**Background**

Glazing crews on small building sites still carry heavy panes by hand, because cranes and forklifts cannot reach the opening. They need a battery-powered, walk-behind glazing robot with a vacuum lifter that one person can steer and work. The maker is a small steel fabricator who builds 150 a year.

**Goals**

- Carry 350 kg with the pane at least 0.55 m ahead of the front axle, and 150 kg at 1.1 m or more.
- Raise the pane's centre to 1.8 m with 350 kg and to 2.3 m with 150 kg.
- Tilt the pane through at least 135°, turn it from portrait to landscape, and swing it to face either side.
- Move the pane sideways by at least 90 mm for the final fit, without steering.
- Travel at 5 km/h empty and 1 km/h with a pane.
- Warn and stop before it tips.
- Keep the pane if one vacuum circuit fails, and let the operator set it down if the supply is dead.

**Constraints**

- Pass a 1.0 m gate empty. Work within 1.35 m of width when braced.
- Weigh no more than 600 kg ready for work. Any weight that is taken off for transport may be 20 kg at most.
- Run on soft and uneven ground, in rain and dust, and indoors without fumes.
- Work a shift on one charge, and charge from 110 or 240 V.
- Vacuum holding to EN 13155.
- A middle-priced product: cost matters, but not above safety.
- No money for casting patterns, moulds or press dies. Welding is by hand, in jigs.

## Design

**What tips it**

Everything starts at the front axle. A 350 kg pane held 0.64 m ahead of it pulls the nose down with 350 × 9.81 × 0.64 = 2.2 kN m. At full reach the rated load is smaller but the lever doubles.

A boom of fixed length would be simplest. To place panes at 1.1 m it would also have to carry 350 kg there. That adds about 160 kg m, or 180 kg more ballast at the tail, and breaks the 600 kg limit. A forklift mast lifts well but needs a separate carriage to reach forward. So I take a telescopic boom on a leaning mast, with 600 mm of extension. The cups reach at most 644 mm ahead of the axle drawn in, and 1243 mm fully out.

The ballast hangs behind the mast: six large and eight short plates of 20 mm steel, 198 kg in all. Its centre is about 0.9 m behind the axle, so it gives back 1.7 kN m. A large plate is 0.115 m² × 20 mm, or 18 kg, and has a hand slot. Linch pins hold the stacks.

Two driven front wheels and one steered rear wheel keep all three on uneven ground. I buy the axle complete, with an 800 W motor, 25:1 gears, differential and spring brake. The rated 52 N m a wheel at 430°/s makes 780 W and 5 km/h.

The tail does not rest directly on the fork. It slides on the steering stem and stands on a ring load cell, so the load moment limiter reads what is left on the rear wheel. Two stabilisers swing out from the nose. Their rollers hang 17 mm clear and touch only when the machine leans. If one front wheel drops into a hole while the chassis is shifted and the pane slewed to that side, the roller takes about 9.81 × (535 × 0.363 + 350 × 0.603)/0.936 = 4.2 kN.

**Moving sideways by millimetres**

A carriage at the boom's foot would have to carry the boom's whole moment, over 5 kN m. Instead the complete chassis slides on the front axle, 50 mm each way. The rear wheel stays where it stands, so the machine also yaws by about 3° at each end, which the differential allows. Two hard-chromed 40 mm bars run in flanged bushes. With the pane straight ahead, 68 kg stand on the rear wheel and the axle itself weighs 58 kg, so each bar carries (535 + 350 − 68 − 58) × 9.81/2 = 3.7 kN. At the end of the travel that bends it to about 30 MPa. A self-locking 3 kN screw actuator moves the chassis.

**Lifting and reaching**

With the boom level, the pane alone asks 350 × 9.81 × 1.47 = 5.0 kN m at the pivot. One 12 kN actuator on its 378 mm lever gives 4.5 kN m, which is too little. Two give 9.1 kN m. At 55° the lever shrinks to 233 mm and the pair still gives 5.6 kN m, against 3.2 kN m from the pane. Screw actuators with load brakes hold without current. Hydraulics would add a pump, a tank and the risk of oil on glass.

The boom is a 70 mm square tube in a 90 mm one, both 5 mm thick, in S355. At the front pads the drawn-in pane bends the inner tube with 2.3 kN m, roughly 100 MPa. Eight acetal pads guide it. Tube sizes vary, so stainless shims go under the pads. The front pads sit in a welded band at the mouth and can be changed from outside. Fully out, 346 mm of overlap is left. A third 12 kN actuator under the boom extends it.

**Half a turn at the nose**

An actuator straight onto the head would run out of lever at both ends of a half turn. A rocker and a curved link between them keep a usable lever. With the pane upright, 15 kN on at least 131 mm gives 1.97 kN m, against 350 × 9.81 × 0.34 = 1.17 kN m. Tilted down, the lever shrinks, and I estimate 12.6 kN at worst, on 79 mm. That is the thinnest margin of the drives.

Slew and rotation are moved by hand. A balanced pane turns easily, and two more motors would add weight where it tips the machine most. Sprung bolts lock slew every 45° and rotation every 30°. With the head pitched and slewed a quarter, the slew bolt carries 350 × 9.81 × 0.24/0.05 = 16.5 kN from the pane, say 17 kN with the frame. A 16 mm bolt in 42CrMo4 takes that at 86 MPa in shear and, across the gap to the index plate, 17 kN × 7.25 mm/395 mm³ = 312 MPa in bending, against a yield of 650.

The same load twists the inner boom's nose, so an 8 mm web closes the tube's end and is welded to both carrier plates. The cup frame turns on a fixed spindle with two taper roller bearings. At the rear one the pane bends the spindle's 40 mm seat to 350 × 9.81 × 0.127 m/6283 mm³ = 69 MPa.

**Holding glass**

Four 280 mm cups sit on sliders, and diagonal pairs share a circuit. Each circuit has its own pump, tank, check valve and gauge. A cup rated 4.2 kN at 75 kPa pulls 3.9 kN at the alarm's 70 kPa. With friction of 0.5, for dry glass, four cups hold 7.8 kN along the pane, 2.3 times its weight. One pair holds 3.9 kN, or 1.14 times.

EN 13155 wants twice the weight from each circuit. That takes cups of about 370 mm, and two side by side would need panes 740 mm wide instead of 564. I keep the smaller cups, so a pane above 195 kg, or any wet one, must also be secured with a sling.

**What 150 a year allows**

No piece that we make ourselves is cast, stamped or moulded. Chassis, mast and booms are laser-cut plate and sawn tube, welded in jigs. Pin seats are bored after welding wherever a tool can still reach them. Pins and lock bolts are turned, and the bushes' housings are bored. Head parts are zinc-plated and the large weldments are painted.

**Leads, hoses and getting at things**

Two 12 V 80 Ah batteries stand on rails beside the mast's foot and slide out through side doors. The relay board sits in a closed case on a shelf above them, under a gasketed lid. Leads climb inside the mast. Hoses loop at the lift joint and beside the boom, then run through three clamps to couplings at the nose. Each large actuator has a hexagon on its motor, so a key winds the load down without current.

Assembly runs from the mast into the frame weldment, then axle, steering, stabilisers, electrics, deck, batteries, lift actuators, hood and ballast. The outer boom follows, then the inner boom from the front and its pads. Tilt linkage, head and cup frame come last.

**Check against the brief**

- 350 kg at 0.55 m and 150 kg at 1.1 m: the reach is met, at 0.64 and 1.24 m. I estimate tipping at 1.26 times either load; proof loading must confirm it.
- Pane height: met, 2.09 m drawn in and 2.58 m fully out.
- Tilt: met, 154° up to the third switch. A held button frees the full 180° once the frame is turned a quarter.
- Portrait to landscape, and facing either side: met, 180° and 90° each way.
- Sideways: met, 100 mm at the axle and more at the pane, with about 3° of yaw at each end.
- Speed: 5 km/h empty by calculation, to be tested. 1 km/h with a pane: missed above about 237 kg with the boom drawn in and level, because the limiter allows only 0.4 km/h with less than 150 kg on the rear wheel. Lighter panes travel at 1 km/h. Ballast alone would take (150 − 68) × 0.885/0.9 = 81 kg more, and 616 kg is over the limit, so I ask the buyer: will 0.4 km/h do for the heavier panes?
- Stop before tipping: provided, but every limiter setting is still to be tested. The cell cannot see the 25 kg of wheel, fork and tiller below it, so the limiter adds them to its reading. Warning before the stop: open. The limiter has a buzzer, but the rear-wheel load at which it sounds first must still be set.
- One circuit lost: met by calculation on dry glass, with only 14 % in hand. Wet glass grips less and is to be tested, but at 350 kg I expect a miss: one pair needs a friction of 0.5/1.14 = 0.44, and wet glass gives about 0.2 to 0.3. So before release the machine needs a sling of its own, which the model that follows lacks, to hold every wet pane too, whatever its weight. Still to be worked out are its anchors on the cup frame, how it catches 350 × 9.81 = 3.4 kN in portrait, in landscape and with the pane face down, and how it comes off in the opening. Then it must be proof-loaded.
- Dead supply: provided for, by tanks, check valves and hand winding. How long the vacuum lasts is to be tested.
- EN 13155: missed above 195 kg on dry glass, and above about 195 × 0.2/0.5 = 78 kg on wet, until that sling is worked out.
- Gate: met, about 890 mm over cups and hoses with the spine upright and the stabilisers folded. Braced: met with the spine upright, 1.2 m over the stabilisers. With the spine level and the crossbars in their outer bolt holes the cups span 1.41 m, so each spine has a second hole 40 mm nearer the hub: met there, at 1.41 − 2 × 0.04 = 1.33 m. Missed while the frame turns from one to the other, when even the drawn-in cups sweep 2 × (√(0.523² + 0.291²) + 0.141) = 1.48 m. That stays open until the buyer says whether turning it before the narrow place will do.
- Mass: met, 535 kg. Heaviest loose plate: met, 18 kg.
- Charging from 110 or 240 V: met, the charger takes 110 to 240 V. No fumes: met, every drive is electric and the batteries are sealed.
- A shift on one charge, soft ground, rain and dust: to be tested.
- Cost: not costed.

One weak spot remains at the spindle. If the frame jams against something, the tilt drive can put 3.3 kN m into it before cutting off. That is 525 MPa against a yield of 650, and the 1 mm fillet at the bearing seat's shoulder raises it locally. Before release that peak must be worked out, and the drive's cut-off lowered or the spindle thickened to suit.

design.py (build123d, millimetres) builds the pieces and their assembly, and ends with product, the parts list, where each made piece names the folder of its shop programs. Its other words: bodies: what moves as one, the first standing still; joins: how the copies of a body hold; joints: a tree, each at 0 in the pose drawn; stops: copies that meet at the end of a range; loops: pins that close a linkage; followers: pushed along until they touch; rolls: how it runs on the floor; springs: their two ends; cables: drawn only; order: each copy with the way it comes from, and how far; show: about six seconds of the product at work; along: threaded on before the wire is fixed; pushed: stays until it is moved on; yearly: how many are made in a year; spec: the ratings, loads, sizes and flows of such a product; drives: what moves each axis; tools: tool points with their payload. Part 1 of 5:

FILE: design.py
"""Walk-behind glazing robot, 350 kg: x forward from the front axle, y to the left, z up from the floor."""
import functools
import math

from build123d import *


# ---- Pose
STEER = -8
BOOM_ANGLE = 36
EXTENDED = 30

# ---- Wheels, 15 x 6.00-6
WHEEL_R, TYRE_W, RIM_R, RIM_W = 185, 145, 94, 116
WIDTH = 771
WHEEL_Y = (WIDTH - TYRE_W) / 2
TREAD_PITCHES, TREAD_DEPTH = 36, 5
STUD_CIRCLE, SPIGOT_D, HUB_D = 100, 60, 128  # four M12 studs, as on trailer and turf rims
DISC_T = 4
VALVE_ANGLE, VALVE_SEAT, VALVE_LEAN, VALVE_D = 30, (70, 28), 25, 9  # the tyre valve: round the wheel; radius and offset of its foot

# ---- Front axle and side shift
SHIFT = 50  # each way
SADDLE_Y, SADDLE_T, SADDLE_FRONT, SADDLE_LOW = 219, 10, 172, 130  # 2 beyond the actuator's end switches
BAR_X, BAR_Z, BAR_D, BAR_SPIGOT, SLIDE_TUBE_D = 75, 312, 40, 25, 60
BAR_POCKET, BAR_WASHER = (35, 4.5), (32, 4)  # the bars' washers and screws lie under the saddles' faces, 12 from the tyres
AXLE_TUBE_D, AXLE_BOLTS, AXLE_MOTOR_X = 50, 38, 105
BUMPER_T, BUMPER_TOP, BUMPER_SCREWS = 6, 266, (160, 240)
SHIFT_X, SHIFT_Z, SHIFT_FIXED_Y, SHIFT_ROD_Y = -135, 225, 110, -195

# ---- Chassis
FLOOR_Z, FLOOR_T, WALL_T, BULKHEAD_T = 170, 5, 4, 5
FLOOR_TOP = FLOOR_Z + FLOOR_T
BOX_Y, BOX_REAR, BOX_FRONT, BOX_TOP = 215, -604, -300, 522
BOX_IN = BOX_Y - WALL_T
STEP_X, STEP_Z = -690, 255
BULKHEAD_X, CROSS_X, KEEL_TOP = -326, -200, 340
NOSE_Y, NOSE_T, NOSE_LOW = 155, 10, 272
NOSE_OUT = NOSE_Y + NOSE_T
COVER_T, HOOD_R, HOOD_REAR, HOOD_ANGLE = 3, 207, -155, 62
NOSE_TOP, SHOULDER_X = WHEEL_R + HOOD_R, -195
HOOD_SCREWS_X, GUARD_SCREW_ANGLE, HOOD_SCREW_ANGLE = (-130, -20), 22, 55
STAY_ANGLE, STAY_SCREWS, STAY_W, STAY_T = 3, 48, 20, 6
GUARD_IN, GUARD_OUT, GUARD_REAR, GUARD_ANGLE, GUARD_TAB, GUARD_DROOP = 148, 280, -195, 36, 48, 18
DOOR_T, DOOR_REAR, DOOR_FRONT, DOOR_TOP, SILL_Z = 2, -600, -302, 452, 190
DOORWAY = (-596, BULKHEAD_X, 420)  # rear, front, top
HINGES_X, HINGE_L, HINGE_SCREWS = (-515, -388), 76, (24, 11)
DOOR_SCREWS = [(-584, 435), (-313, 435), (-312, 297), (-312, 274)]
BUFFER_X, BUFFER_SCREWS_Z, FOAM_Z = -574, (205, 274, 297), 285
STEP_SCREWS = [(-660, 210), (-618, 205)]
DECK_SCREWS_X, TAB_Y, TAB_T = (-575, -350), 195, 6
LID_X, LID_L, LID_W, LID_T, LID_EDGE = -475, 165, 300, 6, 3
LID_SCREWS = [(LID_X + i * 72, j * 140) for i in (-1, 1) for j in (-1, 1)]
HATCH_L, HATCH_Y, SWITCH_HATCH_Y = 140, 68, (80, 128)  # over the board's screws and fuses, and over each vacuum switch
LID_GASKET_T, LID_SPACER = 3, (5.3, 10, 2)  # the spacers leave the foam squeezed by a third
SLOT_X, SLOT_W, SLOT_Z = -383, 60, 330  # ways for the lift actuators
SHELF_Z, SHELF_REAR, SHELF_FRONT, SHELF_Y, SHELF_SCREWS_X = 426, -598, -378, 178, (-535, -420)

# ---- Mast and tail
PIVOT = (-830, 1099)
MAST_Y, MAST_T, MAST_R = 42, 6, 60
MAST_IN = MAST_Y - MAST_T
MAST_LEAN, REAR_LEAN, FRONT_LEAN = 15, 14, 16
MAST_SCREWS = [(s, a) for s in (205, 340, 475) for a in (-48, 48)]  # down the mast, across it
ISOLATOR_AT, ISOLATOR_SCREWS, ELBOW_AT = (340, 0), 26, (128, 35)
ELBOW_WASHER, GAUGE_WAY_AT = (13.5, 35, 2), (110, -18)  # the gland is on the far side
CONTROLLER_AT, CONTROLLER_SCREWS, CONTACTOR_AT, CONTACTOR_SCREWS = 275, 66, 430, 34
CHARGER_AT, CHARGER_L, CHARGER_SCREWS, CHARGER_RIBS = 430, 200, 108, 15
TOP_GLANDS_AT, TAIL_GLANDS_AT, GLAND_Y, CABLE_WAY_AT, CHARGER_WAY_AT = 45, 650, 17, 700, 575
TAIL_X, TAIL_TOP, TAIL_LOW = -1030, 586, 498
SENSOR_ARM_Z, SENSOR_ARM_X, SENSOR_TOP, SENSOR_Z, SENSOR_FOOT_AT, SENSOR_SCREWS = 745, -906, 862, 822, 305, 22
SENSOR_TUBE = (50, 30, 3)
MAST_LID_AT, ALARM_AT = 32, (525, 0)
CLIP_X, CLIP_Y, CLIP_REACH, CLIP_T, CONDUIT_D, PENDANT_LEAD_D = -950, 19, 16, 1.6, 16, 8  # P-clips under the tail
CABLE_WAY = (130, 60, 15)  # length, width, corner

# ---- Ballast, 200 kg: three large and four short plates a side
BALLAST_REAR, BALLAST_TOP, BALLAST_FRONT, BALLAST_LEAN = -1080, 623, -750, 16
LARGE_LOW, SHORT_LOW, WEIGHT_T, LARGE_PLATES, SHORT_PLATES = 305, 410, 20, 3, 4
BALLAST_BARS_X, BALLAST_BAR_Z, BALLAST_BAR_D, BALLAST_Y = (-939, -803), 546, 24, 80
BALLAST_OUT = BALLAST_Y + (LARGE_PLATES + SHORT_PLATES) * WEIGHT_T
HAND_SLOT = (-902, 594, 145, 26)
COLLAR_L, BALLAST_SEAT_D, LINCH_D, LINCH_HEAD, LINCH_HOLE = 26, 32, 6, 10, 6.5
STACK_PLAY = 10.5  # seven plates at +1.3 each, and their coats
LINCH_Y = BALLAST_OUT + COLLAR_L + STACK_PLAY + LINCH_HEAD / 2

# ---- Steering and tiller, about the stem
STEM_X, STEER_LOCK = -885, 80
FORK_Y, FORK_T, FORK_W, CROWN_Z, CROWN_T = 84, 10, 125, 390, 15
REAR_AXLE_D, AXLE_END_D, REAR_HUB_L, KEEPER_T, KEEPER_SCREWS = 20, 16, 100, 10, 38
STEM_D, STEM_COLLAR, STEM_FLOAT, CELL_D, CELL_H = 30, 6, 0.5, 60, 18
THRUST = (47, 11, 3.5)  # thrust ball bearing 51106: outside, height, one washer
THRUST_Z = CROWN_Z + CROWN_T + STEM_COLLAR
SKIRT_D, SKIRT_BORE, SKIRT_GAP, SKIRT_GRIP = 66, 48, 1, 5
STEM_SEAL, STEM_GROOVE = (42, 3.5), 4  # the O-ring lies between the stem's flange and the thrust bearing's washer
HEAD_TUBE_Z, HEAD_TUBE_L, HEAD_TUBE_D, HEAD_TUBE_BORE = THRUST_Z + THRUST[1] + CELL_H, 160, 50, 32
STEER_PIN_D, STEER_PIN_L, STOP_PIN_R, SECTOR_Z = 20, 51, 46, 445
TILLER_Z, TILLER_H, TILLER_Y, TILLER_T, TILLER_NOSE, STEM_TOP_D = 632, 58, 20, 5, 35, 25
KEY_W, KEY_H, KEY_L, KEY_FLOOR, KEY_ROOF, KEY_Z = 8, 7, 40, 8.5, 15.8, 659  # DIN 6885 A, floor and roof from the stem's axis
TILLER_OUT = TILLER_Y + TILLER_T
FOLD, FOLD_LOCK_R, FOLD_STOP_R, FOLD_STOP_ANGLE = (-246, 1079), 38, 22, 300
CHEEK_T, STOP_CHEEK_T, NECK_SCREWS = 6, 8, [(-326, 1090), (-309, 1090), (-314, 1066)]
NECK_X, NECK_TOP, NECK_STRAP = -338, 1102, (42, 3)
NAME_PLATE_AT, NAME_PLATE, NAME_SCREWS = (-70, 657), (167, 31, 1.5), 74
BACK_KINK, BACK_T, BACK_UP, BACK_DOWN = (-232, 822), 2, (188, 5), (122, 17)  # legs: length, lean
POST_D, POSTS_AT = 14, (18, 108)
HOLDER_X, HOLDER_Z, HOLDER_W, HOLDER_POSTS_Z, HOLDER_POST_L = -215, 935, 60, (955, 990), 65  # clears the boom's tail at every steering angle
HOLDER_L, HOLDER_MITRE, HOLDER_SLOT, HOLDER_HOLE, DRIVER_HOLE, FOLD_HOLE, FOLD_BORE = 160, 35, 16, 24, 14, 12.3, 12.5

# ---- Stabilisers, about their pins
STAB_AT, STAB_SLOPE, STAB_SWING = (-226, 230, 165), 17, 74
STAB_W, STAB_TAIL, STAB_END_Y, STAB_END_T = 50, 30, 551, 5
STAB_L = (STAB_END_Y - STAB_AT[1]) / math.cos(math.radians(STAB_SLOPE))
STAB_LOW, STAB_HIGH, STAB_NOSE, STAB_WALL, STAB_SLEEVE_D, STOP_PIN_D = -27, 37, 34, 4, 30, 12
ROLLER_D, ROLLER_W, ROLLER_Z, STAB_VENT = 86, 34, 60, (62, -11)
STAB_SENSOR_AT, STAB_SENSOR_D, STAB_SENSOR_L, STAB_SENSOR_PITCH = 42, 12, 30, 1  # it sees the arm's underside, 2.4 away, when the arm is out

# ---- Boom: along it and above the pivot
BOOM_W, BOOM_WALL, BOOM_MID, BOOM_REAR, BOOM_FRONT = 90, 5, 132, -120, 830
BOOM_TOP = BOOM_MID + BOOM_W / 2
BAND_WALL, BAND_L, BAND_LIP = 5, 50, 20  # the band stands out beyond the tube, and holds the front pads' heads
TUBE_END = BOOM_FRONT - BAND_LIP
INNER_W, INNER_FRONT, STROKE = 70, 955, 600
OVERRUN = 4  # from the actuator's end switches to the cap and the stop screw
INNER_REAR = BOOM_REAR + EXTENDED + OVERRUN
PAD_T, PAD_SCREWS, BUTTON_D, BUTTON_PEG, BUTTON_AT = 4.3, 20, 48, 20, 30
PAD_W, PAD_TAIL, PAD_HEAD, PAD_HOLE, PAD_STOCK, SHIM_W = 56, 44, 16, 6.5, 10, 68
SHIM_T = 0.5  # none to two under each pad take up the tubes' tolerance
STOP_SCREW_AT = BOOM_REAR + STROKE + BUTTON_AT + BUTTON_D / 2 + 2 * OVERRUN + 2.5  # keeps the unpinned inner boom in
BOOM_DRAIN = (BOOM_REAR + 8, 8)  # place, size
PLATE_T, FLAG_T, FLAG_SCREW, PIN_CAP = 8, 6, 42, 14
LIFT_FOOT, LIFT_TOP, LIFT_Y = (-235, 225), (360, 122), 118
LIFT_GAP, LUG_T, WEB_GAP, WEB_T, WEB_CROWN, WEB_TIP = 42, 10, 64, 6, (55, 195), (149, 152)
LIFT_GRIP = LIFT_GAP + 2 * LUG_T
FOOT_GROOVE_D, FOOT_KEEPER_W, FOOT_SCREWS = 16, 20, [(-18, -18), (-18, 6)]  # from the foot pin
REACH_REAR, REACH_FRONT = (190, 30), (1040, 30)
VALVE_PLATE_T, VALVE_SCREWS, TAIL_ELBOWS = 4, (-82, 24), (-118, 60)
VALVE_INLETS, VALVE_Y, VALVE_OUTLET = (-72, 35, 15), 40, (-17, 7)  # the outlet is for the switch's lead
GAUGES_AT, GAUGE_Z, GAUGE_D, GAUGE_H, GAUGE_SQUARE, GAUGE_NECK, GAUGE_SOCKET = (-42, 8), 23, 40, 24, 14, 10, 6  # on the far side, each on its spanner square

# ---- Nose and tilt linkage
CARRIER_Y, CARRIER_REAR, CARRIER_LOW, CARRIER_TOP, CARRIER_FLOOR = 43, 127, 212, 272, (425, 770)
CARRIER_OUT = CARRIER_Y + PLATE_T
NOSE_WEB_LOW, NOSE_WEB_SHOULDER, NOSE_WEB_TOP, NOSE_WEB_NECK = 80, 150, 174, 28  # the rocker's plates pass over the shoulders
TILT_REAR, ROCKER_AT, TILT_AT = (151, 308), (1033, 92), (1161, 76)
ROCKER_MID, ROCKER_L, LINK_L, CRANK_L, CRANK_ANGLE = 238, 315, 223, 127, 62
LEVER_Y, LEVER_T, LINK_Y, LINK_W, LINK_BOW = 31, 10, 19, 46, 22
LEVER_OUT = LEVER_Y + LEVER_T
CLAMPS_AT, CLAMP_SIZE = [(170, 251), (500, 251), (844, 243)], (24, 40, 16)
CLAMP_BORE, CLAMP_HOSES, CLAMP_COVER_T = 8.5, 11, 2
BLOCK_AT, BLOCK_SIZE, BLOCK_SCREWS, BLOCK_SINK = (1068, 150), (30, 65, 25), 7, (9.5, 6.5)
BLOCK_PORTS, BLOCK_PORT_Z = 18, 13  # the couplings lie close along the carrier, where the rotation latch of the slewed head passes over them

# ---- Head: ahead of and above the tilt pin
KINGPIN_X, BARREL_D, BARREL_LOW, BARREL_TOP = 100, 50, -24, 62
INDEX_R, INDEX_T, INDEX_HOLES_R, INDEX_SEAT, INDEX_BACK = 68, 10, 50, 42, 18
EAR_T, EAR_GAP = 12, 2.5
ROTATION_Z, DISC_X, DISC_R, NOTCHES = 19, 185, 70, 12
SPINDLE_D, SPINDLE_HEAD, SPINDLE_FILLET, BEARING_WASHER = 50, (64, 8), 1, (52, 6)
HUB_X, HUB_L, HUB_PLATE_T, ROTATION_HUB_D, ROTATION_HUB_BORE = 204, 86, 6, 80, 60
HUB_NIPPLE_AT, HUB_SEAL_W, HUB_CAP = 39, 8, (7, 29, 1)  # the cap: skirt, height, wall
RING_R, RING_T, RING_SWING, FINGER_R, FINGER_W = 49, 6, 15, 60, 18.8  # lost-motion ring of the rotation's stop, between the disc and the hub
PEG_D, PEG_L, DISC_PEG_R, HUB_PEG_R = 10, 12, 38, 56
# sprung bolts: diameter, how far it stands out, length of its housing, depth of the housing's bore
ROTATION_LOCK, SLEW_LOCK = (12, 9, 90, 84), (16, 12, 56, 52)  # each knob is on its bolt's axis, where it clears the nose
ROTATION_LATCH, SLEW_LATCH_D, GREASE_AT = (30, 25), 30, 25
BOLT_TRAVEL, BOLT_PLAY, BOLT_STEP, BOLT_TAIL, BOLT_TAIL_HOLE, KNOB_THREAD = 12, 0.1, 9.2, 8, 8.2, 12
BOLT_SPRING_D, BOLT_SPRING_WIRE, BOLT_SPRING_L = 11.5, 1, 28

# ---- Cup frame
SPINE_W, SPINE_L = 45, 568  # from the hub's axis
SPINE_X = HUB_X + HUB_PLATE_T + SPINE_W / 2
SLEEVE_W, SLEEVE_L, SLEEVE_LOCK, SLEEVE_CLAMP, SLEEVE_PLAY = 50, 120, 545, 490, 0.5
SLEEVE_STEP = 40  # to the spine's inner bolt hole, where the cups of a level spine span 1.33 m instead of 1.41
CROSSBAR_W, CROSSBAR_L = 40, 670
CROSSBAR_X = SPINE_X + (SLEEVE_W + CROSSBAR_W) / 2
CUP_Y, CUP_Z, CUP_D, CUP_PLATE_D, CUP_BACK, CUP_H, CUP_PORT, CUP_LIP = 291, 563, 282, 170, 312, 28, 60, 7
SLIDER_W, SLIDER_L, GUIDE_D, GUIDE_L, CUP_STUD_D, CUP_SPRING_L, CUP_GIVE = 45, 50, 32, 50, 16, 24, 8
CROSSBAR_Z = CUP_Z - (SLIDER_W + GUIDE_D) / 2
BOSS_D, BOSS_L, LOCK_HOLE = 20, 8, 10.5
END_PIN_Y, END_PIN_D, END_PIN_L, TEE_PORTS = 324, 8, 50, 7  # spring pin ISO 8752
SPINE_WALL, CROSSBAR_WALL, SLEEVE_WALL = 4, 3, 2
CUP_SPRING_D, CUP_SPRING_WIRE, CUP_TIP, TOMMY_D, TOMMY_AT = 25, 2.5, 15, 5, 66

# ---- Electrics and vacuum under the deck
BATTERY, BATTERY_POST, BATTERY_PLUG = (258, 166, 211), 16, (44, 25, 80)  # the plug: width, from and to across the top
RAIL_H, RAIL_T, RAILS_X = 22, 6, (-552, -350)  # the rails lie 1 above the door's hinges
WALL_FOAM, WALL_FOAM_RAMP, WALL_FOAM_Z = (100, 50, 22), (30, 12), 280  # the battery rides up the ramp, and squeezes the pad to 16
HOLD_DOWNS_X, HOLD_DOWN_Y, HOLD_DOWN = (-572, -390), 150, (20, 11, 30)  # pad, height, stud; the battery's posts and plug slide out past them
BATTERY_Z = FLOOR_TOP + RAIL_H
BATTERY_X, BATTERY_Y, BATTERY_OUT = BULKHEAD_X - BATTERY[0] / 2, MAST_Y + BATTERY[1] / 2, MAST_Y + BATTERY[1]  # foam holds each against bulkhead and keel
BOARD, BOARD_T, BOARD_X, BOARD_HOLES, STANDOFF_L = (160, 140), 2, LID_X, (64, 64), 12
BOARD_PLUGS = {"tilt": (-56, 23), "reach": (-28, 23), "shift": (0, 23), "lift right": (28, 23), "lift left": (56, 23), "24 V": (14, 58), "control": (72, -6),
               "converter left": (72, -30), "converter right": (72, -49), "vacuum left": (14, -62), "vacuum right": (26, -62), "stabiliser left": (39, -62), "stabiliser right": (52, -62),
               "pendant": (-73, -37), "sensor": (-73, -2), "gauges": (-73, 24), "alarm": (-30, -62), "contactor": (-16, -62)}
CASE_L, CASE_W, CASE_T, CASE_GASKET, CASE_SQUEEZE = 172, 150, 2, (10, 6), 2  # the board's case stands on the shelf, and is shut by deck and lid
CASE_H = BOX_TOP - CASE_GASKET[1] + CASE_SQUEEZE - SHELF_Z - COVER_T
ENTRY, ENTRY_Z, ENTRY_PITCH, ENTRY_LIP = (112, 36), 488, 18, 3
# the leads through the case's rear (-1) and front (1) end: column from the right, row from below, diameter
ENTRIES = {-1: {"pendant": (1, 0, PENDANT_LEAD_D), "contactor": (2, 0, 5), "sensor": (3, 0, 7), "alarm": (1, 1, 4), "reach": (2, 1, 8), "tilt": (3, 1, 8), "gauges": (4, 1, 6)},
           1: {"converter right": (0, 0, 5), "converter left": (1, 0, 5), "shift": (2, 0, 7), "lift right": (3, 0, 7), "lift left": (4, 0, 7), "24 V": (5, 0, 10),
               "vacuum right": (0, 1, 4), "stabiliser right": (1, 1, 4), "stabiliser left": (2, 1, 4), "control": (3, 1, 6), "vacuum left": (5, 1, 4)}}
PUMP_X, PUMP_Y, PUMP_SCREWS = -480, 145, 40
MANIFOLD, MANIFOLD_X, MANIFOLD_Y, MANIFOLD_PORTS, MANIFOLD_SCREWS, GALLERY_Z = (125, 30, 40), -465, 94, (-36, 5, 46), 40, 21
GALLERY_D, GALLERY_L = 11.8, 112
TANK_X, TANK_Y, TANK_D, TANK_L = -275, 39, 72, 200
CONVERTER_Y, CONVERTERS_Z, CONVERTER_SCREWS, FUSE_Y, FUSE_Z, FUSE_SCREWS, HOSE_WAY = -37, (466, 500), 35, 52, 482, 20, (0, 410, 66)
SUPPLY_SCREWS = [(y + s * half, z) for y, z, half in (*[(CONVERTER_Y, z, CONVERTER_SCREWS) for z in CONVERTERS_Z], (FUSE_Y, FUSE_Z, FUSE_SCREWS)) for s in (-1, 1)]

# ---- Standard faces
PIN_D, MAIN_PIN_D, RUN, PLAY = 20, 30, 0.05, 0.3
END_PLAY, LATCH_GAP = 0.8, 1.2  # along a pin between welded and coated plates; before a withdrawn plunger
PRESS, SLIP, PEG_PRESS = 0.02, 0.02, 0.1  # bearing seats N7; the cones' seat g6; acetal in a reamed hole
BUSHES = {20: (23, 16.5, 30, 1.5), 30: (34, 26, 42, 2), 40: (44, 30, 52, 2)}  # ISO 3547 flanged bush: seat, length, flange, its thickness
CIRCLIPS = {20: (19, 1.2, 2.6), 30: (28.6, 1.5, 3.5)}  # DIN 471: groove, thickness, width
SHIM_RINGS, SHIM_RING_T = {20: 28, 30: 42}, 2  # DIN 988, under each circlip; rings of 0.5, 1 and 2 are picked to suit plates of -0.5 to +0.9 and a tube of 1 %
TAPER = (40, 68, 19, 14.5)  # taper roller bearing 32008: bore, outside, width, outer ring's width
TAPER_SEAT = 28
G14, G14_PITCH = 13.16, 1.337  # ISO 228 G1/4
PLUNGER_D, PLUNGER_PIN, PLUNGER_THREAD, PLUNGER_TRAVEL, LATCH_H = 16, 10, 14, 8, 18  # index plunger M16 x 1.5
NOTCH_W, NOTCH_DEPTH = PLUNGER_PIN + 0.5, 9
PITCH = {3: 0.5, 4: 0.7, 5: 0.8, 6: 1, 8: 1.25, 10: 1.5, 12: 1.75, 16: 1.5, 20: 2.5, G14: G14_PITCH}
CLEAR = {3: 3.4, 4: 4.5, 5: 5.5, 6: 6.6, 8: 9, 10: 11, 12: 13}
CLINCH = {4: (5.4, 7.9, 2), 5: (6.4, 8.7, 2), 6: (8.7, 11, 4)}  # self-clinching nut: hole, body, height
EDGE_THREAD, POST_THREAD, STUB_THREAD, BAR_THREAD, PORT_THREAD, FOOT_THREAD = 14, 12, 21, 18, 10, 9  # depths of blind threads
HUB_OD, SPACER_BORE = 35, PIN_D + 0.25
EYE_W, EYE_R, ROD_D, TUBE_CAP, CAP_SCREWS, OVERRIDE_KEY = 40, 20, 30, 8, (16, 17), 6
# screw actuators: closed length, stroke, end of the tube, (top, offset and radius of the motor), size against the largest frame;
# each stroke is ordered to its joint's range, so that the end switches set the range
LIFT_UNIT, REACH_UNIT = (858, 475, 785, (310, 76, 33), 1), (820, 600, 775, (230, 76, 33), 1)
TILT_UNIT, SHIFT_UNIT = (718, 460, 675, (250, 54, 29), 1), (255, 100, 230, (170, 46, 22), 0.65)

X, Y, Z = Vector(1, 0, 0), Vector(0, 1, 0), Vector(0, 0, 1)
SIDES = (-1, 1)  # right, left
BASE = (Align.CENTER, Align.CENTER, Align.MIN)


# ======== Geometry
def polar(length, angle, start=(0, 0)):
    return start[0] + length * math.cos(math.radians(angle)), start[1] + length * math.sin(math.radians(angle))


def bearing(a, b):
    return math.degrees(math.atan2(b[1] - a[1], b[0] - a[0]))


def tan(angle):
    return math.tan(math.radians(angle))


def on_mast(down, across):
    return polar(across, MAST_LEAN, polar(down, MAST_LEAN - 90, PIVOT))


def on_boom(point):
    return polar(point[1], BOOM_ANGLE + 90, polar(point[0], BOOM_ANGLE, PIVOT))


def xz(point, y=0):
    return Vector(point[0], y, point[1])


def place(origin, z_dir, x_dir=None):
    return Location(Plane(origin, x_dir=x_dir, z_dir=z_dir))


def upright(y, origin=(0, 0), angle=0):
    """A plate drawn in x and z, whose left face lies at y."""
    return place(xz(origin, y), -Y, xz(polar(1, angle)))


def both(y, thickness, origin=(0, 0), angle=0):
    """The right and the left copy of an upright plate, y from the middle."""
    return [upright(-y, origin, angle), upright(y + thickness, origin, angle)]


def across(x):
    """A plate drawn in y and z, whose rear face lies at x."""
    return place((x, 0, 0), X, Y)


MAST_REAR_TOP, MAST_FRONT_TOP = polar(MAST_R, 180 + REAR_LEAN, PIVOT), polar(MAST_R, FRONT_LEAN, PIVOT)


def mast_rear(z):
    return MAST_REAR_TOP[0] + (MAST_REAR_TOP[1] - z) * tan(REAR_LEAN)


def mast_front(z):
    return MAST_FRONT_TOP[0] + (MAST_FRONT_TOP[1] - z) * tan(FRONT_LEAN)


CRANK_PIN = polar(CRANK_L, CRANK_ANGLE - BOOM_ANGLE, TILT_AT)
DIAGONAL = math.dist(ROCKER_AT, CRANK_PIN)
ROCKER_ANGLE = bearing(ROCKER_AT, CRANK_PIN) + math.degrees(math.acos((ROCKER_MID**2 + DIAGONAL**2 - LINK_L**2) / (2 * ROCKER_MID * DIAGONAL)))
LINK_PIN, ROCKER_TOP = polar(ROCKER_MID, ROCKER_ANGLE, ROCKER_AT), polar(ROCKER_L, ROCKER_ANGLE, ROCKER_AT)
POSTS = [polar((POST_D + BACK_T) / 2, BACK_DOWN[1], polar(s, BACK_DOWN[1] - 90, BACK_KINK)) for s in POSTS_AT]
FOLD_LOCK, FOLD_STOP = polar(FOLD_LOCK_R, 270, FOLD), polar(FOLD_STOP_R, FOLD_STOP_ANGLE, FOLD)


# ======== Features that many pieces share
def outline(corners, mode=Mode.ADD):
    """A polygon in the open sketch; a corner's third number is its radius."""
    points, stops, edges = [Vector(c[0], c[1]) for c in corners], [], []
    for k, (here, corner) in enumerate(zip(points, corners)):
        back, ahead = (points[k - 1] - here).normalized(), (points[(k + 1) % len(points)] - here).normalized()
        radius, half = corner[2] if len(corner) > 2 else 0, math.radians(back.get_angle(ahead)) / 2
        run = radius / math.tan(half)
        stops.append((here + back * run, here + ahead * run, here + (back + ahead).normalized() * (radius / math.sin(half) - radius) if radius else None))
    for before, (start, end, middle) in zip(stops[-1:] + stops, stops):
        if (start - before[1]).length > 1e-6:
            edges.append(Edge.make_line(before[1], start))
        if middle is not None:
            edges.append(Edge.make_three_point_arc(start, middle, end))
    face = Face(Wire(edges))
    add(face if face.normal_at().Z > 0 else -face, mode=mode)


def mirrored(half):
    """The corners of a shape that is symmetric about its x axis."""
    return half + [(c[0], -c[1], *c[2:]) for c in reversed(half)]


def window(x0, x1, y0, y1, radius=0, mode=Mode.SUBTRACT):
    outline([(x0, y0, radius), (x1, y0, radius), (x1, y1, radius), (x0, y1, radius)], mode)


def panel(x0, x1, y0, y1, radius=0):
    window(x0, x1, y0, y1, radius, Mode.ADD)


def holes(d, *places):
    with Locations(*places):
        Circle(d / 2, mode=Mode.SUBTRACT)


def notches(radius, angles, width=NOTCH_W):
    """Square notches in a rim, for an index plunger or a bolt."""
    with Locations(*[Rot(Z=a) * Pos(radius, 0) for a in angles]):
        Rectangle(2 * NOTCH_DEPTH, width, mode=Mode.SUBTRACT)


def box_section(width, height, wall):
    RectangleRounded(width, height, 2 * wall)
    RectangleRounded(width - 2 * wall, height - 2 * wall, wall, mode=Mode.SUBTRACT)


def stepped(outside, inside=(), start=0, lead=0.5):
    """Half the section of a turned piece, from (diameter, length) steps outside and inside; the ends have lead-ins."""
    def contour(steps, sign):
        z, points = start, []
        for d, length in steps:
            points += [(d / 2, z), (d / 2, z + length)]
            z += length
        (r0, z0), (r1, z1) = points[0], points[-1]
        return [(r0 - sign * lead, z0), (r0, z0 + lead), *points[1:-1], (r1, z1 - lead), (r1 - sign * lead, z1)]

    skin = contour(outside, 1)
    outline(skin + (contour(inside, -1)[::-1] if inside else [(0, skin[-1][1]), (0, start)]))


def rod(d, start, way, length, mode=Mode.ADD):
    add(Solid.make_cylinder(d / 2, length, Plane(start, z_dir=way)), mode=mode)


def block(x0, x1, y0, y1, z0, z1, radius=0):
    solid = Solid.make_box(x1 - x0, y1 - y0, z1 - z0, Plane((x0, y0, z0)))
    add(solid.fillet(radius, solid.edges()) if radius else solid)


def drill(d, start, way, depth, point=False):
    rod(d, start, way, depth, Mode.SUBTRACT)
    if point:
        add(Solid.make_cone(d / 2, 0, 0.3 * d, Plane(Vector(start) + Vector(way) * depth, z_dir=way)), mode=Mode.SUBTRACT)


def tap(d, start, way, depth):
    """A blind thread, drilled three pitches deeper."""
    drill(d, start, way, depth)
    drill(round(d - PITCH[d], 1), start, way, depth + 3 * PITCH[d], point=True)


def hexagon(flats, z, height):
    add(Solid.extrude(Face(Wire.make_polygon([(*polar(flats / math.sqrt(3), 60 * k), z) for k in range(6)])), Z * height))


def folded(corners, thickness):
    """The section of a folded sheet, from the corners and radii of its middle line."""
    def side(shift):
        points, out = [Vector(c[0], c[1]) for c in corners], []
        ways = [(b - a).normalized() for a, b in zip(points, points[1:])]
        for here, corner, a, b in zip(points, corners, ways[:1] + ways, ways + ways[-1:]):
            moved = here + Z.cross(a + b) * (shift / (1 + a.dot(b)))
            out.append((moved.X, moved.Y, corner[2] - shift * math.copysign(1, a.cross(b).Z) if len(corner) > 2 else 0))
        return out

    outline(side(thickness / 2) + side(-thickness / 2)[::-1])


def strip(length, width, thickness, radius=0):
    with BuildPart() as flat:
        with BuildSketch():
            panel(0, length, -width / 2, width / 2, radius)
        extrude(amount=thickness)
    return flat.part


def turned(outside, inside=(), start=0, lead=0.5):
    with BuildPart() as piece:
        with BuildSketch(Plane.XZ):
            stepped(outside, inside, start, lead)
        revolve(axis=Axis.Z)
    return piece.part


def bush_housing(d, length, bush):
    return turned([(d, length)], [(BUSHES[bush][0], length)], -length / 2)


def headed_pin(d, grip, head=6, shims=1):
    """The head bears at z = 0; the circlip's groove follows the grip and its shim rings."""
    groove, clip, _ = CIRCLIPS[d]
    shank = grip + shims * SHIM_RING_T + END_PLAY
    return turned([(d - RUN, 4), (groove, clip + 0.1), (d - RUN, shank), (d + 8, head)], start=-(shank + clip + 4.1), lead=1)


def box_tube(width, wall, z0, z1):
    with BuildPart() as tube:
        with BuildSketch(Plane.XY.offset(z0)):
            box_section(width, width, wall)
        extrude(amount=z1 - z0)
    return tube.part


# ======== Front axle carrier
def saddle_plate(side):
    with BuildPart() as saddle:
        with BuildSketch():
            outline([(SADDLE_FRONT, SADDLE_LOW, 5), (SADDLE_FRONT, 275, 20), (105, 345, 25), (-105, 345, 25), (SHIFT_X - 18, 245, 10), (SHIFT_X - 18, 205, 10), (-65, SADDLE_LOW, 10)])
            with Locations((0, WHEEL_R - 50)):
                SlotCenterToCenter(100, AXLE_TUBE_D + 1, rotation=90, mode=Mode.SUBTRACT)
            holes(BAR_SPIGOT, (BAR_X, BAR_Z))
            with Locations((-BAR_X, BAR_Z)):
                SlotOverall(BAR_SPIGOT + 2, BAR_SPIGOT + PLAY, mode=Mode.SUBTRACT)  # the rear bar finds its own place
            holes(CLEAR[10], *[(i * AXLE_BOLTS, WHEEL_R + j * AXLE_BOLTS) for i in SIDES for j in SIDES])
        extrude(amount=SADDLE_T)
        for z in BUMPER_SCREWS:
            tap(5, (SADDLE_FRONT, z, SADDLE_T / 2), -X, EDGE_THREAD)
        for s in SIDES:
            drill(BAR_POCKET[0], (s * BAR_X, BAR_Z, SADDLE_T * (1 - side) / 2), Z * side, BAR_POCKET[1])
    return saddle.part


def make_saddle():
    return saddle_plate(-1)


def make_left_saddle():
    return saddle_plate(1)


def make_slide_bar():
    spigot = (BAR_SPIGOT - RUN, SADDLE_T - BAR_POCKET[1] - 0.5)
    with BuildPart() as bar:
        with BuildSketch(Plane.XZ):
            stepped([spigot, (BAR_D - RUN, 2 * SADDLE_Y), spigot], start=-SADDLE_Y - spigot[1], lead=1)
        revolve(axis=Axis.Z)
        for s in SIDES:
            tap(6, Z * s * (SADDLE_Y + spigot[1]), -Z * s, BAR_THREAD)
    return bar.part


def shift_lug(length, brace=16):
    with BuildPart() as lug:
        with BuildSketch():
            outline([(-length, -16), (16, -16, 15), (16, 16, 15), *[(-16, 16)] * (brace > 16), (-length, brace)])
            holes(12.2, (0, 0))
        extrude(amount=LUG_T)
    return lug.part


def make_saddle_lug():
    return shift_lug(SADDLE_Y + SHIFT_ROD_Y)


def make_shift_lug():
    return shift_lug(SHIFT_X - CROSS_X - BULKHEAD_T, 40)


def make_bumper():
    with BuildPart() as bumper:
        with BuildSketch():
            panel(-SADDLE_Y - SADDLE_T - 4, SADDLE_Y + SADDLE_T + 4, SADDLE_LOW, BUMPER_TOP, 8)
            holes(CLEAR[5], *[(s * (SADDLE_Y + SADDLE_T / 2), z) for s in SIDES for z in BUMPER_SCREWS])
        extrude(amount=BUMPER_T)
    return bumper.part


# ======== Chassis
def make_floor():
    with BuildPart() as floor:
        with BuildSketch():
            outline(mirrored([(STEP_X, BOX_IN), (BULKHEAD_X + BULKHEAD_T, BOX_IN), (BULKHEAD_X + BULKHEAD_T, NOSE_Y), (CROSS_X + BULKHEAD_T, NOSE_Y)]))
            holes(CLEAR[8], *[(TANK_X, s * TANK_Y) for s in SIDES])
            holes(12, (STEP_X + 40, -120), (STEP_X + 40, 120), (BATTERY_X, 0), (BOX_REAR, 0))  # drains
        extrude(amount=FLOOR_T)
    return floor.part


def make_battery_rail():
    return strip(BOX_IN - MAST_Y, RAIL_H, RAIL_T)


def hinge_screws(leaf):
    return [(x + s * HINGE_SCREWS[0], SILL_Z + leaf * HINGE_SCREWS[1]) for x in HINGES_X for s in SIDES]


def make_side_plate():
    with BuildPart() as side:
        with BuildSketch():
            outline([(STEP_X, FLOOR_Z), (-296, FLOOR_Z, 5), (-296, 290, 25), (-172, 302, 10), (-165, NOSE_TOP), (SHOULDER_X, NOSE_TOP), (BOX_FRONT, BOX_TOP), (BOX_REAR, BOX_TOP), (BOX_REAR, STEP_Z, 4), (STEP_X, STEP_Z, 8)])
            window(DOORWAY[0], DOORWAY[1], SILL_Z, DOORWAY[2], 3)
            holes(4, *DOOR_SCREWS, *hinge_screws(-1), *STEP_SCREWS)
        extrude(amount=WALL_T)
    return side.part


WALL_LINE = [(STEP_X + WALL_T / 2, FLOOR_TOP), *[(x + WALL_T / 2, STEP_Z - WALL_T / 2, 1.5 * WALL_T) for x in (STEP_X, BOX_REAR)], (BOX_REAR + WALL_T / 2, BOX_TOP)]


def make_rear_wall():
    with BuildPart() as wall:
        with BuildSketch():
            folded(WALL_LINE, WALL_T)
        extrude(amount=BOX_IN - MAST_Y)
    return wall.part


def make_bulkhead():
    with BuildPart() as bulkhead:
        with BuildSketch():
            panel(-BOX_IN, BOX_IN, FLOOR_TOP, BOX_TOP)
            for s in SIDES:
                window(s * LIFT_Y - SLOT_W / 2, s * LIFT_Y + SLOT_W / 2, SLOT_Z, BOX_TOP + 20, 10)
            holes(CLEAR[5], *SUPPLY_SCREWS)
            holes(HOSE_WAY[2], HOSE_WAY[:2])
        extrude(amount=BULKHEAD_T)
    return bulkhead.part


def hood_screws(radius, front):
    """Where the screws of hood and mudguard pierce a skin of that radius, and the way out of it."""
    angles = (GUARD_SCREW_ANGLE, HOOD_SCREW_ANGLE)[: 1 + front]
    return [((x, WHEEL_R + radius), (0, 1)) for x in HOOD_SCREWS_X] + [(polar(radius, 90 - a, (0, WHEEL_R)), polar(1, 90 - a)) for a in angles]


def make_nose_plate():
    rear, sweep = BULKHEAD_X + BULKHEAD_T, 90 - math.degrees(math.asin((NOSE_LOW - WHEEL_R) / HOOD_R))
    with BuildPart() as nose:
        with BuildSketch():
            outline([(rear, FLOOR_Z), (-275, 135, 10), (-185, 135, 10), (-178, NOSE_LOW, 25), polar(HOOD_R, 90 - sweep, (0, WHEEL_R)), (HOOD_R * tan(sweep / 2), NOSE_TOP, HOOD_R), (SHOULDER_X, NOSE_TOP), (BOX_FRONT, BOX_TOP), (rear, BOX_TOP)])
            holes(SLIDE_TUBE_D + PLAY, *[(s * BAR_X, BAR_Z) for s in SIDES])
        extrude(amount=NOSE_T)
        for point, way in hood_screws(HOOD_R, True):
            tap(5, (*point, NOSE_T / 2), -Vector(way), EDGE_THREAD)
    return nose.part


def stay_screws(radius):
    return [xz(polar(radius, 90 - STAY_ANGLE, (0, WHEEL_R)), s * STAY_SCREWS) for s in SIDES]


def make_hood_stay():
    with BuildPart() as stay:
        with BuildSketch():
            Rectangle(STAY_W, 2 * NOSE_Y)
            holes(5, *[(0, s * STAY_SCREWS) for s in SIDES])
        extrude(amount=STAY_T)
    return stay.part


def make_slide_tube():
    seat = (BUSHES[BAR_D][0], BUSHES[BAR_D][1])
    return turned([(SLIDE_TUBE_D, 2 * NOSE_OUT)], [seat, (BAR_D + 2, 2 * (NOSE_OUT - seat[1])), seat], -NOSE_OUT)


def make_cross_plate():
    return strip(70, 2 * NOSE_Y, BULKHEAD_T)


def make_foot_lug():
    with BuildPart() as lug:
        with BuildSketch():
            outline([(BULKHEAD_X + BULKHEAD_T, FLOOR_TOP), (CROSS_X, FLOOR_TOP), (CROSS_X, LIFT_FOOT[1] + 32, 20), (BULKHEAD_X + BULKHEAD_T, LIFT_FOOT[1] + 2)])
            holes(PIN_D + 0.25, LIFT_FOOT)
            with Locations(LIFT_FOOT):
                holes(6, *FOOT_SCREWS)
        extrude(amount=LUG_T)
    return lug.part


def make_foot_pin():
    return turned([(PIN_D - RUN, LIFT_GRIP), (FOOT_GROOVE_D, WALL_T + PLAY), (PIN_D - RUN, 5)], start=-LIFT_GRIP, lead=1)


def make_foot_keeper():
    edge = -FOOT_GROOVE_D / 2 - PLAY
    with BuildPart() as keeper:
        with BuildSketch():
            panel(edge - FOOT_KEEPER_W, edge, -28, 16, 3)
            holes(CLEAR[6], *FOOT_SCREWS)
        extrude(amount=WALL_T)
    return keeper.part


def make_shoulder():
    return strip(math.dist((BOX_FRONT, BOX_TOP), (SHOULDER_X, NOSE_TOP)), BOX_IN - NOSE_OUT, WALL_T)


def make_tab():
    with BuildPart() as tab:
        with BuildSketch():
            outline(mirrored([(BOX_IN - TAB_Y, 15), (-14, 15, 6)]))
            holes(5, (0, 0))
        extrude(amount=TAB_T)
    return tab.part


def mast_side():
    """The outline and holes that both sides of the mast have; the tail carries steering and ballast, the keel runs between the batteries to the bulkhead."""
    apex = polar(MAST_R / math.cos(math.radians(45)), FRONT_LEAN + 45, PIVOT)
    knee = MAST_REAR_TOP[1] - (STEP_X - MAST_REAR_TOP[0]) / tan(REAR_LEAN)
    nape = polar(MAST_R / math.cos(math.radians((90 + REAR_LEAN - FRONT_LEAN) / 2)), 135 + MAST_LEAN, PIVOT)
    outline([(STEP_X, FLOOR_TOP), (BULKHEAD_X, FLOOR_TOP), (BULKHEAD_X, KEEL_TOP), (mast_front(KEEL_TOP), KEEL_TOP, 20), (*apex, MAST_R), (*nape, MAST_R), (mast_rear(TAIL_TOP), TAIL_TOP), (TAIL_X, TAIL_TOP), (TAIL_X, TAIL_LOW), (mast_rear(TAIL_LOW), TAIL_LOW), (STEP_X, knee)])
    holes(BARREL_D + PLAY, PIVOT)
    holes(BALLAST_SEAT_D + PLAY, *[(x, BALLAST_BAR_Z) for x in BALLAST_BARS_X])
    holes(G14, on_mast(*ELBOW_AT))


def make_mast_right():
    with BuildPart() as side:
        with BuildSketch():
            mast_side()
            outline([(*on_mast(s, a), 6) for s, a in ((190, -38), (490, -38), (490, 38), (190, 38))], Mode.SUBTRACT)  # service window
            holes(5, *[on_mast(*p) for p in MAST_SCREWS])
        extrude(amount=MAST_T)
    return side.part


def gear_screws():
    return [on_mast(at + s * half, 0) for at, half in ((CONTROLLER_AT, CONTROLLER_SCREWS), (CONTACTOR_AT, CONTACTOR_SCREWS)) for s in SIDES]


def make_mast_left():
    with BuildPart() as side:
        with BuildSketch():
            mast_side()
            holes(5, *gear_screws())
            holes(16, on_mast(*ALARM_AT), on_mast(*GAUGE_WAY_AT))
        extrude(amount=MAST_T)
    return side.part


def make_mast_front():
    with BuildPart() as front:
        with BuildSketch():
            panel(10, 975, -MAST_IN, MAST_IN)
            holes(16, *[(TOP_GLANDS_AT, s * GLAND_Y) for s in SIDES], (CHARGER_WAY_AT, 0))
            holes(5, *[(CHARGER_AT + s * CHARGER_SCREWS, 0) for s in SIDES])
            with Locations((CABLE_WAY_AT, 0)):
                RectangleRounded(*CABLE_WAY, mode=Mode.SUBTRACT)
        extrude(amount=MAST_T)
    return front.part


def make_mast_rear():
    with BuildPart() as rear:
        with BuildSketch():
            panel(10, 936, -MAST_IN, MAST_IN)
            holes(16, *[(TAIL_GLANDS_AT, s * GLAND_Y) for s in SIDES])
            holes(6, *[(SENSOR_FOOT_AT, s * SENSOR_SCREWS) for s in SIDES])
            holes(18, (SENSOR_FOOT_AT, 0))
        extrude(amount=MAST_T)
    return rear.part


def make_mast_lid():
    return strip(2 * (MAST_R - MAST_T), 2 * MAST_IN, WALL_T)


def tail_plate(z, screws=()):
    with BuildPart() as plate:
        with BuildSketch():
            panel(TAIL_X - MAST_T, mast_rear(z), -MAST_Y, MAST_Y)
            holes(HEAD_TUBE_D + PLAY, (STEM_X, 0))
            for y in screws:
                holes(5, (CLIP_X, y))
        extrude(amount=MAST_T)
    return plate.part


def make_tail_top():
    return tail_plate(TAIL_TOP + MAST_T)


def make_tail_bottom():
    return tail_plate(TAIL_LOW, [s * CLIP_Y for s in SIDES])


def make_tail_end():
    return strip(TAIL_TOP - TAIL_LOW, 2 * MAST_Y, MAST_T)


def make_pivot_hub():
    return bush_housing(BARREL_D, 2 * MAST_Y, MAIN_PIN_D)


def make_head_tube():
    """The stem turns and slides in its two bushes, so that the tail's whole load stands on the load cell."""
    seat = BUSHES[STEM_D][:2]
    return turned([(HEAD_TUBE_D, HEAD_TUBE_L)], [seat, (HEAD_TUBE_BORE, HEAD_TUBE_L - 2 * seat[1]), seat])


def make_stop_sector():
    with BuildPart() as sector:
        with BuildSketch():
            Circle(56)
            edge = [polar(r, 180 - STEER_LOCK, polar(STEER_PIN_D / 2, 90 - STEER_LOCK)) for r in (20, 70)]
            outline(mirrored([*edge, (-70, 70)]), Mode.SUBTRACT)
            holes(HEAD_TUBE_D + PLAY, (0, 0))
        extrude(amount=PLATE_T)
    return sector.part


def make_ballast_bar():
    end = (BALLAST_BAR_D, LINCH_Y + 10 - BALLAST_Y)
    with BuildPart() as bar:
        with BuildSketch(Plane.XZ):
            stepped([end, (BALLAST_SEAT_D, 2 * BALLAST_Y), end], start=-LINCH_Y - 10, lead=1)
        revolve(axis=Axis.Z)
        for s in SIDES:
            drill(LINCH_HOLE, (0, 15, s * LINCH_Y), -Y, 30)
    return bar.part


def ballast(low):
    with BuildPart() as plate:
        with BuildSketch():
            outline([(BALLAST_REAR, low, 15), (BALLAST_FRONT + (BALLAST_TOP - low) * tan(BALLAST_LEAN), low, 20), (BALLAST_FRONT, BALLAST_TOP, 15), (BALLAST_REAR, BALLAST_TOP, 15)])
            holes(BALLAST_BAR_D + 1, *[(x, BALLAST_BAR_Z - 0.5) for x in BALLAST_BARS_X])  # hangs on the bars
            with Locations(HAND_SLOT[:2]):
                SlotOverall(*HAND_SLOT[2:], mode=Mode.SUBTRACT)
        extrude(amount=WEIGHT_T)
    return plate.part


def make_large_weight():
    return ballast(LARGE_LOW)


def make_short_weight():
    return ballast(SHORT_LOW)


def make_ballast_collar():
    return turned([(45, COLLAR_L)], [(BALLAST_BAR_D + 0.5, COLLAR_L)], lead=1)


# ======== Covers
def hatches():
    for y0, y1 in ((-HATCH_Y, HATCH_Y), *[[s * y for y in SWITCH_HATCH_Y] for s in SIDES]):
        window(LID_X - HATCH_L / 2, LID_X + HATCH_L / 2, y0, y1, 6)


def make_deck():
    with BuildPart() as deck:
        with BuildSketch():
            panel(BOX_REAR, BOX_FRONT, -BOX_Y, BOX_Y, 4)
            window(BOX_REAR - 10, mast_front(BOX_TOP) + 3, -MAST_Y - 2, MAST_Y + 2, 2)
            for s in SIDES:
                window(SLOT_X, BOX_FRONT + 20, s * LIFT_Y - SLOT_W / 2, s * LIFT_Y + SLOT_W / 2, 8)
            hatches()
            holes(CLEAR[5], *[(x, s * TAB_Y) for x in DECK_SCREWS_X for s in SIDES])
            holes(CLINCH[5][0], *LID_SCREWS)
        extrude(amount=COVER_T)
    return deck.part


def lid_outline(inset=0):
    panel(LID_X - LID_L / 2 + inset, LID_X + LID_L / 2 - inset, inset - LID_W / 2, LID_W / 2 - inset, 10 - inset)


def make_lid():
    with BuildPart() as lid:
        with BuildSketch():
            lid_outline()
            holes(CLEAR[5], *LID_SCREWS)
        extrude(amount=LID_T)
        fillet(lid.faces().sort_by(Axis.Z)[-1].outer_wire().edges(), LID_EDGE)
    return lid.part


def make_lid_gasket():
    with BuildPart() as gasket:
        with BuildSketch():
            lid_outline(1)
            hatches()
            holes(LID_SPACER[1], *LID_SCREWS)
        extrude(amount=LID_GASKET_T)
    return gasket.part


def make_door():
    with BuildPart() as door:
        with BuildSketch():
            panel(DOOR_REAR, DOOR_FRONT, SILL_Z + 2, DOOR_TOP, 4)
            holes(CLEAR[4], *DOOR_SCREWS, *[(BUFFER_X, z) for z in BUFFER_SCREWS_Z])
            holes(CLINCH[4][0], *hinge_screws(1))
        extrude(amount=DOOR_T)
    return door.part


def make_battery_buffer():
    with BuildPart() as buffer:
        with BuildSketch():
            panel(BUFFER_X - 12, BUFFER_X + 60, FOAM_Z - 24, FOAM_Z + 24, 5)
            panel(BUFFER_X - 12, BUFFER_X + 12, BUFFER_SCREWS_Z[0] - 10, FOAM_Z, 5)
            holes(4, *[(BUFFER_X, z) for z in BUFFER_SCREWS_Z])
        extrude(amount=WALL_T)
    return buffer.part


def arched(radius, angle):
    """The corners of a middle line that runs level and then rolls down round the front axle."""
    return [(radius * tan(angle / 2), WHEEL_R + radius, radius), polar(4, -angle, polar(radius, 90 - angle, (0, WHEEL_R)))]


HOOD_MID, GUARD_MID, HOOD_Y = HOOD_R + COVER_T / 2, HOOD_R + 1.5 * COVER_T, NOSE_OUT + 5

HOOD_LINE = [(HOOD_REAR, WHEEL_R + HOOD_MID), *arched(HOOD_MID, HOOD_ANGLE)]
STAY_WAY, STAY_R = xz(polar(1, 90 - STAY_ANGLE)), math.sqrt(HOOD_R**2 - (STAY_W / 2) ** 2)  # the hood lies on the stay's edges
GUARD_KINK = (GUARD_REAR, WHEEL_R + GUARD_MID)
GUARD_LINE = [polar(GUARD_TAB, 180 + GUARD_DROOP, GUARD_KINK), (*GUARD_KINK, 1.5 * COVER_T), *arched(GUARD_MID, GUARD_ANGLE)]
GUARD_NOTCHES = [(GUARD_REAR + 12, BOX_Y + 3), (HOOD_REAR + 3, NOSE_Y + 1)]  # the tab passes outside the chassis and the lift motor


def make_hood():
    with BuildPart() as hood:
        with BuildSketch(Plane.XZ):
            folded(HOOD_LINE, COVER_T)
        extrude(amount=HOOD_Y, both=True)
        for point, way in hood_screws(HOOD_R - 1, True):
            for s in SIDES:
                drill(CLEAR[5], xz(point, s * (NOSE_Y + NOSE_T / 2)), xz(way), 3 * COVER_T)
        for point in stay_screws(HOOD_R - 1):
            drill(CLEAR[5], point, STAY_WAY, 3 * COVER_T)
    return hood.part


def mudguard(side):
    with BuildPart() as guard:
        with BuildSketch(Plane.XZ.offset(-side * GUARD_IN)):
            folded(GUARD_LINE, COVER_T)
        extrude(amount=GUARD_OUT - GUARD_IN, dir=Y * side)
        with BuildSketch():
            for x, y in GUARD_NOTCHES:
                panel(BOX_FRONT, x, 0, side * y)
        extrude(amount=BOX_TOP, mode=Mode.SUBTRACT)
        for point, way in hood_screws(HOOD_R, False):
            drill(CLEAR[5], xz(point, side * (NOSE_Y + NOSE_T / 2)), xz(way), 3 * COVER_T)
    return guard.part


def make_right_mudguard():
    return mudguard(-1)


def make_left_mudguard():
    return mudguard(1)


def make_mast_cover():
    with BuildPart() as cover:
        with BuildSketch():
            panel(175, 520, -59, 59, 5)
            holes(CLEAR[5], *MAST_SCREWS)
            holes(37, ISOLATOR_AT)
            holes(CLINCH[5][0], *[(ISOLATOR_AT[0] + s * ISOLATOR_SCREWS, ISOLATOR_AT[1]) for s in SIDES])
        extrude(amount=DOOR_T)
    return cover.part


def board_posts():
    return [(BOARD_X + i * BOARD_HOLES[0], j * BOARD_HOLES[1]) for i in SIDES for j in SIDES]


def shelf_gear_screws():
    return [(x + i * half, s * y) for x, y, half in ((PUMP_X, PUMP_Y, PUMP_SCREWS), (MANIFOLD_X, MANIFOLD_Y, MANIFOLD_SCREWS)) for s in SIDES for i in SIDES]


def hold_downs():
    return [(x, s * HOLD_DOWN_Y) for s in SIDES for x in HOLD_DOWNS_X]


def make_shelf():
    with BuildPart() as shelf:
        with BuildSketch():
            panel(SHELF_REAR, SHELF_FRONT, -SHELF_Y, SHELF_Y, 5)
            for x in SHELF_SCREWS_X:
                panel(x - 14, x + 14, -TAB_Y - 11, TAB_Y + 11, 5)
            window(SHELF_REAR - 10, mast_front(SHELF_Z) + 6, -MAST_Y - 3, MAST_Y + 3, 3)
            holes(CLEAR[5], *[(x, s * TAB_Y) for x in SHELF_SCREWS_X for s in SIDES], *shelf_gear_screws())
            holes(4.2, *board_posts())
            holes(CLINCH[6][0], *hold_downs())
        extrude(amount=COVER_T)
    return shelf.part


def make_case_side():
    return strip(CASE_L - 2 * CASE_T, CASE_H, CASE_T)


def make_case_end():
    with BuildPart() as end:
        with BuildSketch():
            panel(-CASE_W / 2, CASE_W / 2, SHELF_Z + COVER_T, SHELF_Z + COVER_T + CASE_H)
            with Locations((0, ENTRY_Z)):
                RectangleRounded(*ENTRY, 3, mode=Mode.SUBTRACT)
        extrude(amount=CASE_T)
    return end.part


def make_case_gasket():
    """It is stuck under the deck, and the rim of the board's case sinks into it."""
    width, thickness = CASE_GASKET
    with BuildPart() as gasket:
        with BuildSketch():
            RectangleRounded(CASE_L - CASE_T + width, CASE_W - CASE_T + width, 4)
            RectangleRounded(CASE_L - CASE_T - width, CASE_W - CASE_T - width, 4, mode=Mode.SUBTRACT)
        extrude(amount=thickness)
    return gasket.part


def make_relay_board():
    with BuildPart() as board:
        with BuildSketch():
            Rectangle(*BOARD)
            holes(3.2, *[(x - BOARD_X, y) for x, y in board_posts()])
        extrude(amount=BOARD_T)
    return board.part


def make_manifold():
    length, width, height = MANIFOLD
    with BuildPart() as manifold:
        Box(length, width, height, align=BASE)
        drill(GALLERY_D, (-length / 2, 0, GALLERY_Z), X, GALLERY_L, point=True)
        tap(G14, (-length / 2, 0, GALLERY_Z), X, PORT_THREAD)
        for x in MANIFOLD_PORTS:
            tap(G14, (x, 0, height), -Z, PORT_THREAD)
        for s in SIDES:
            tap(5, (s * MANIFOLD_SCREWS, 0, 0), Z, FOOT_THREAD)
    return manifold.part


def make_sensor_foot():
    with BuildPart() as foot:
        with BuildSketch():
            panel(-16, 72, -38, 38, 4)
            holes(CLEAR[6], *[(0, s * SENSOR_SCREWS) for s in SIDES])
            holes(16, (0, 0))
        extrude(amount=MAST_T)
    return foot.part


SENSOR_ROOT = mast_rear(SENSOR_ARM_Z) - MAST_T / math.cos(math.radians(REAR_LEAN))


def make_sensor_arm():
    with BuildPart() as arm:
        with BuildSketch(Plane.YZ.offset(SENSOR_ARM_X)):
            box_section(*SENSOR_TUBE)
        extrude(amount=150)
        split(bisect_by=Plane((SENSOR_ROOT, 0, 0), z_dir=xz(polar(1, REAR_LEAN))), keep=Keep.BOTTOM)
    return arm.part


def make_sensor_plate():
    with BuildPart() as plate:
        with BuildSketch():
            panel(-30, 30, SENSOR_ARM_Z - 20, SENSOR_TOP, 4)
            holes(CLEAR[5], *[(0, SENSOR_Z + s * 18) for s in SIDES])
            holes(8, (0, SENSOR_ARM_Z))  # drain
        extrude(amount=MAST_T)
    return plate.part


# ======== Stabilisers
def stab_lug(z):
    """The lug whose underside lies at z on the pin; its root meets the nose plate."""
    root = (NOSE_OUT - STAB_AT[1]) / math.cos(math.radians(STAB_SLOPE)) - z * tan(STAB_SLOPE)
    outline(mirrored([(root, 40), (-18, 40, 20), (0, STAB_NOSE)]))
    Circle(STAB_NOSE)
    holes(PIN_D + 0.25, (0, 0))


def make_upper_stabiliser_lug():
    with BuildPart() as lug:
        with BuildSketch():
            stab_lug(STAB_HIGH + END_PLAY / 2)
            notches(STAB_NOSE, (-STAB_SWING, 0, STAB_SWING))
        extrude(amount=EAR_T)
    return lug.part


def make_lower_stabiliser_lug():
    with BuildPart() as lug:
        with BuildSketch():
            with Locations((STAB_SENSOR_AT / 2, 0)):
                SlotCenterToCenter(STAB_SENSOR_AT, 2 * STAB_SENSOR_D)
            stab_lug(STAB_LOW - END_PLAY / 2 - LUG_T)
            holes(STAB_SENSOR_D, (STAB_SENSOR_AT, 0))
        extrude(amount=LUG_T)
    return lug.part


def make_stabiliser_stop():
    with BuildPart() as stop:
        Cylinder(STOP_PIN_D / 2, STAB_HIGH - STAB_LOW + END_PLAY, align=BASE)
    return stop.part


def make_stabiliser_arm():
    with BuildPart() as arm:
        with BuildSketch(Plane.YZ.offset(-STAB_TAIL)):
            box_section(STAB_W, STAB_W, STAB_WALL)
        extrude(amount=STAB_TAIL + STAB_L + STAB_W)
        split(bisect_by=Plane((STAB_L, 0, 0), z_dir=xz(polar(1, STAB_SLOPE))), keep=Keep.BOTTOM)
        drill(STAB_SLEEVE_D, Z * STAB_W, -Z, 2 * STAB_W)
        drill(6, (*STAB_VENT, STAB_W / 2), -Z, STAB_WALL)  # vents the tube in the coating oven; a screw shuts it
    return arm.part


def make_stabiliser_sleeve():
    length = STAB_HIGH - STAB_LOW
    return turned([(STAB_SLEEVE_D - 0.1, length)], [(PIN_D, length)], STAB_LOW)


def make_stabiliser_end():
    return strip(54, STAB_W, STAB_END_T, 6)


def make_roller_stub():
    with BuildPart() as stub:
        with BuildSketch(Plane.XZ):
            stepped([(PIN_D - RUN, ROLLER_W + 1)])
        revolve(axis=Axis.Z)
        tap(10, Z * (ROLLER_W + 1), -Z, STUB_THREAD)
    return stub.part


def make_roller():
    with BuildPart() as roller:
        with BuildSketch(Plane.XZ):
            bore = PIN_D / 2 + 0.1
            outline([(bore + 3.5, 0), (ROLLER_D / 2, 0, 6), (ROLLER_D / 2, ROLLER_W, 6), (bore + 0.5, ROLLER_W), (bore, ROLLER_W - 0.5), (bore, 3.5)])
        revolve(axis=Axis.Z)
    return roller.part


def make_stabiliser_latch():
    with BuildPart() as latch:
        with BuildSketch():
            outline(mirrored([(-LATCH_H, STAB_W / 2 - 2 * STAB_WALL), (15, 15, 14)]))
            holes(PLUNGER_D, (0, 0))
        extrude(amount=EAR_T)
    return latch.part


def make_stabiliser_pin():
    return headed_pin(PIN_D, STAB_GRIP)


STAB_GRIP = STAB_HIGH - STAB_LOW + END_PLAY + EAR_T + LUG_T
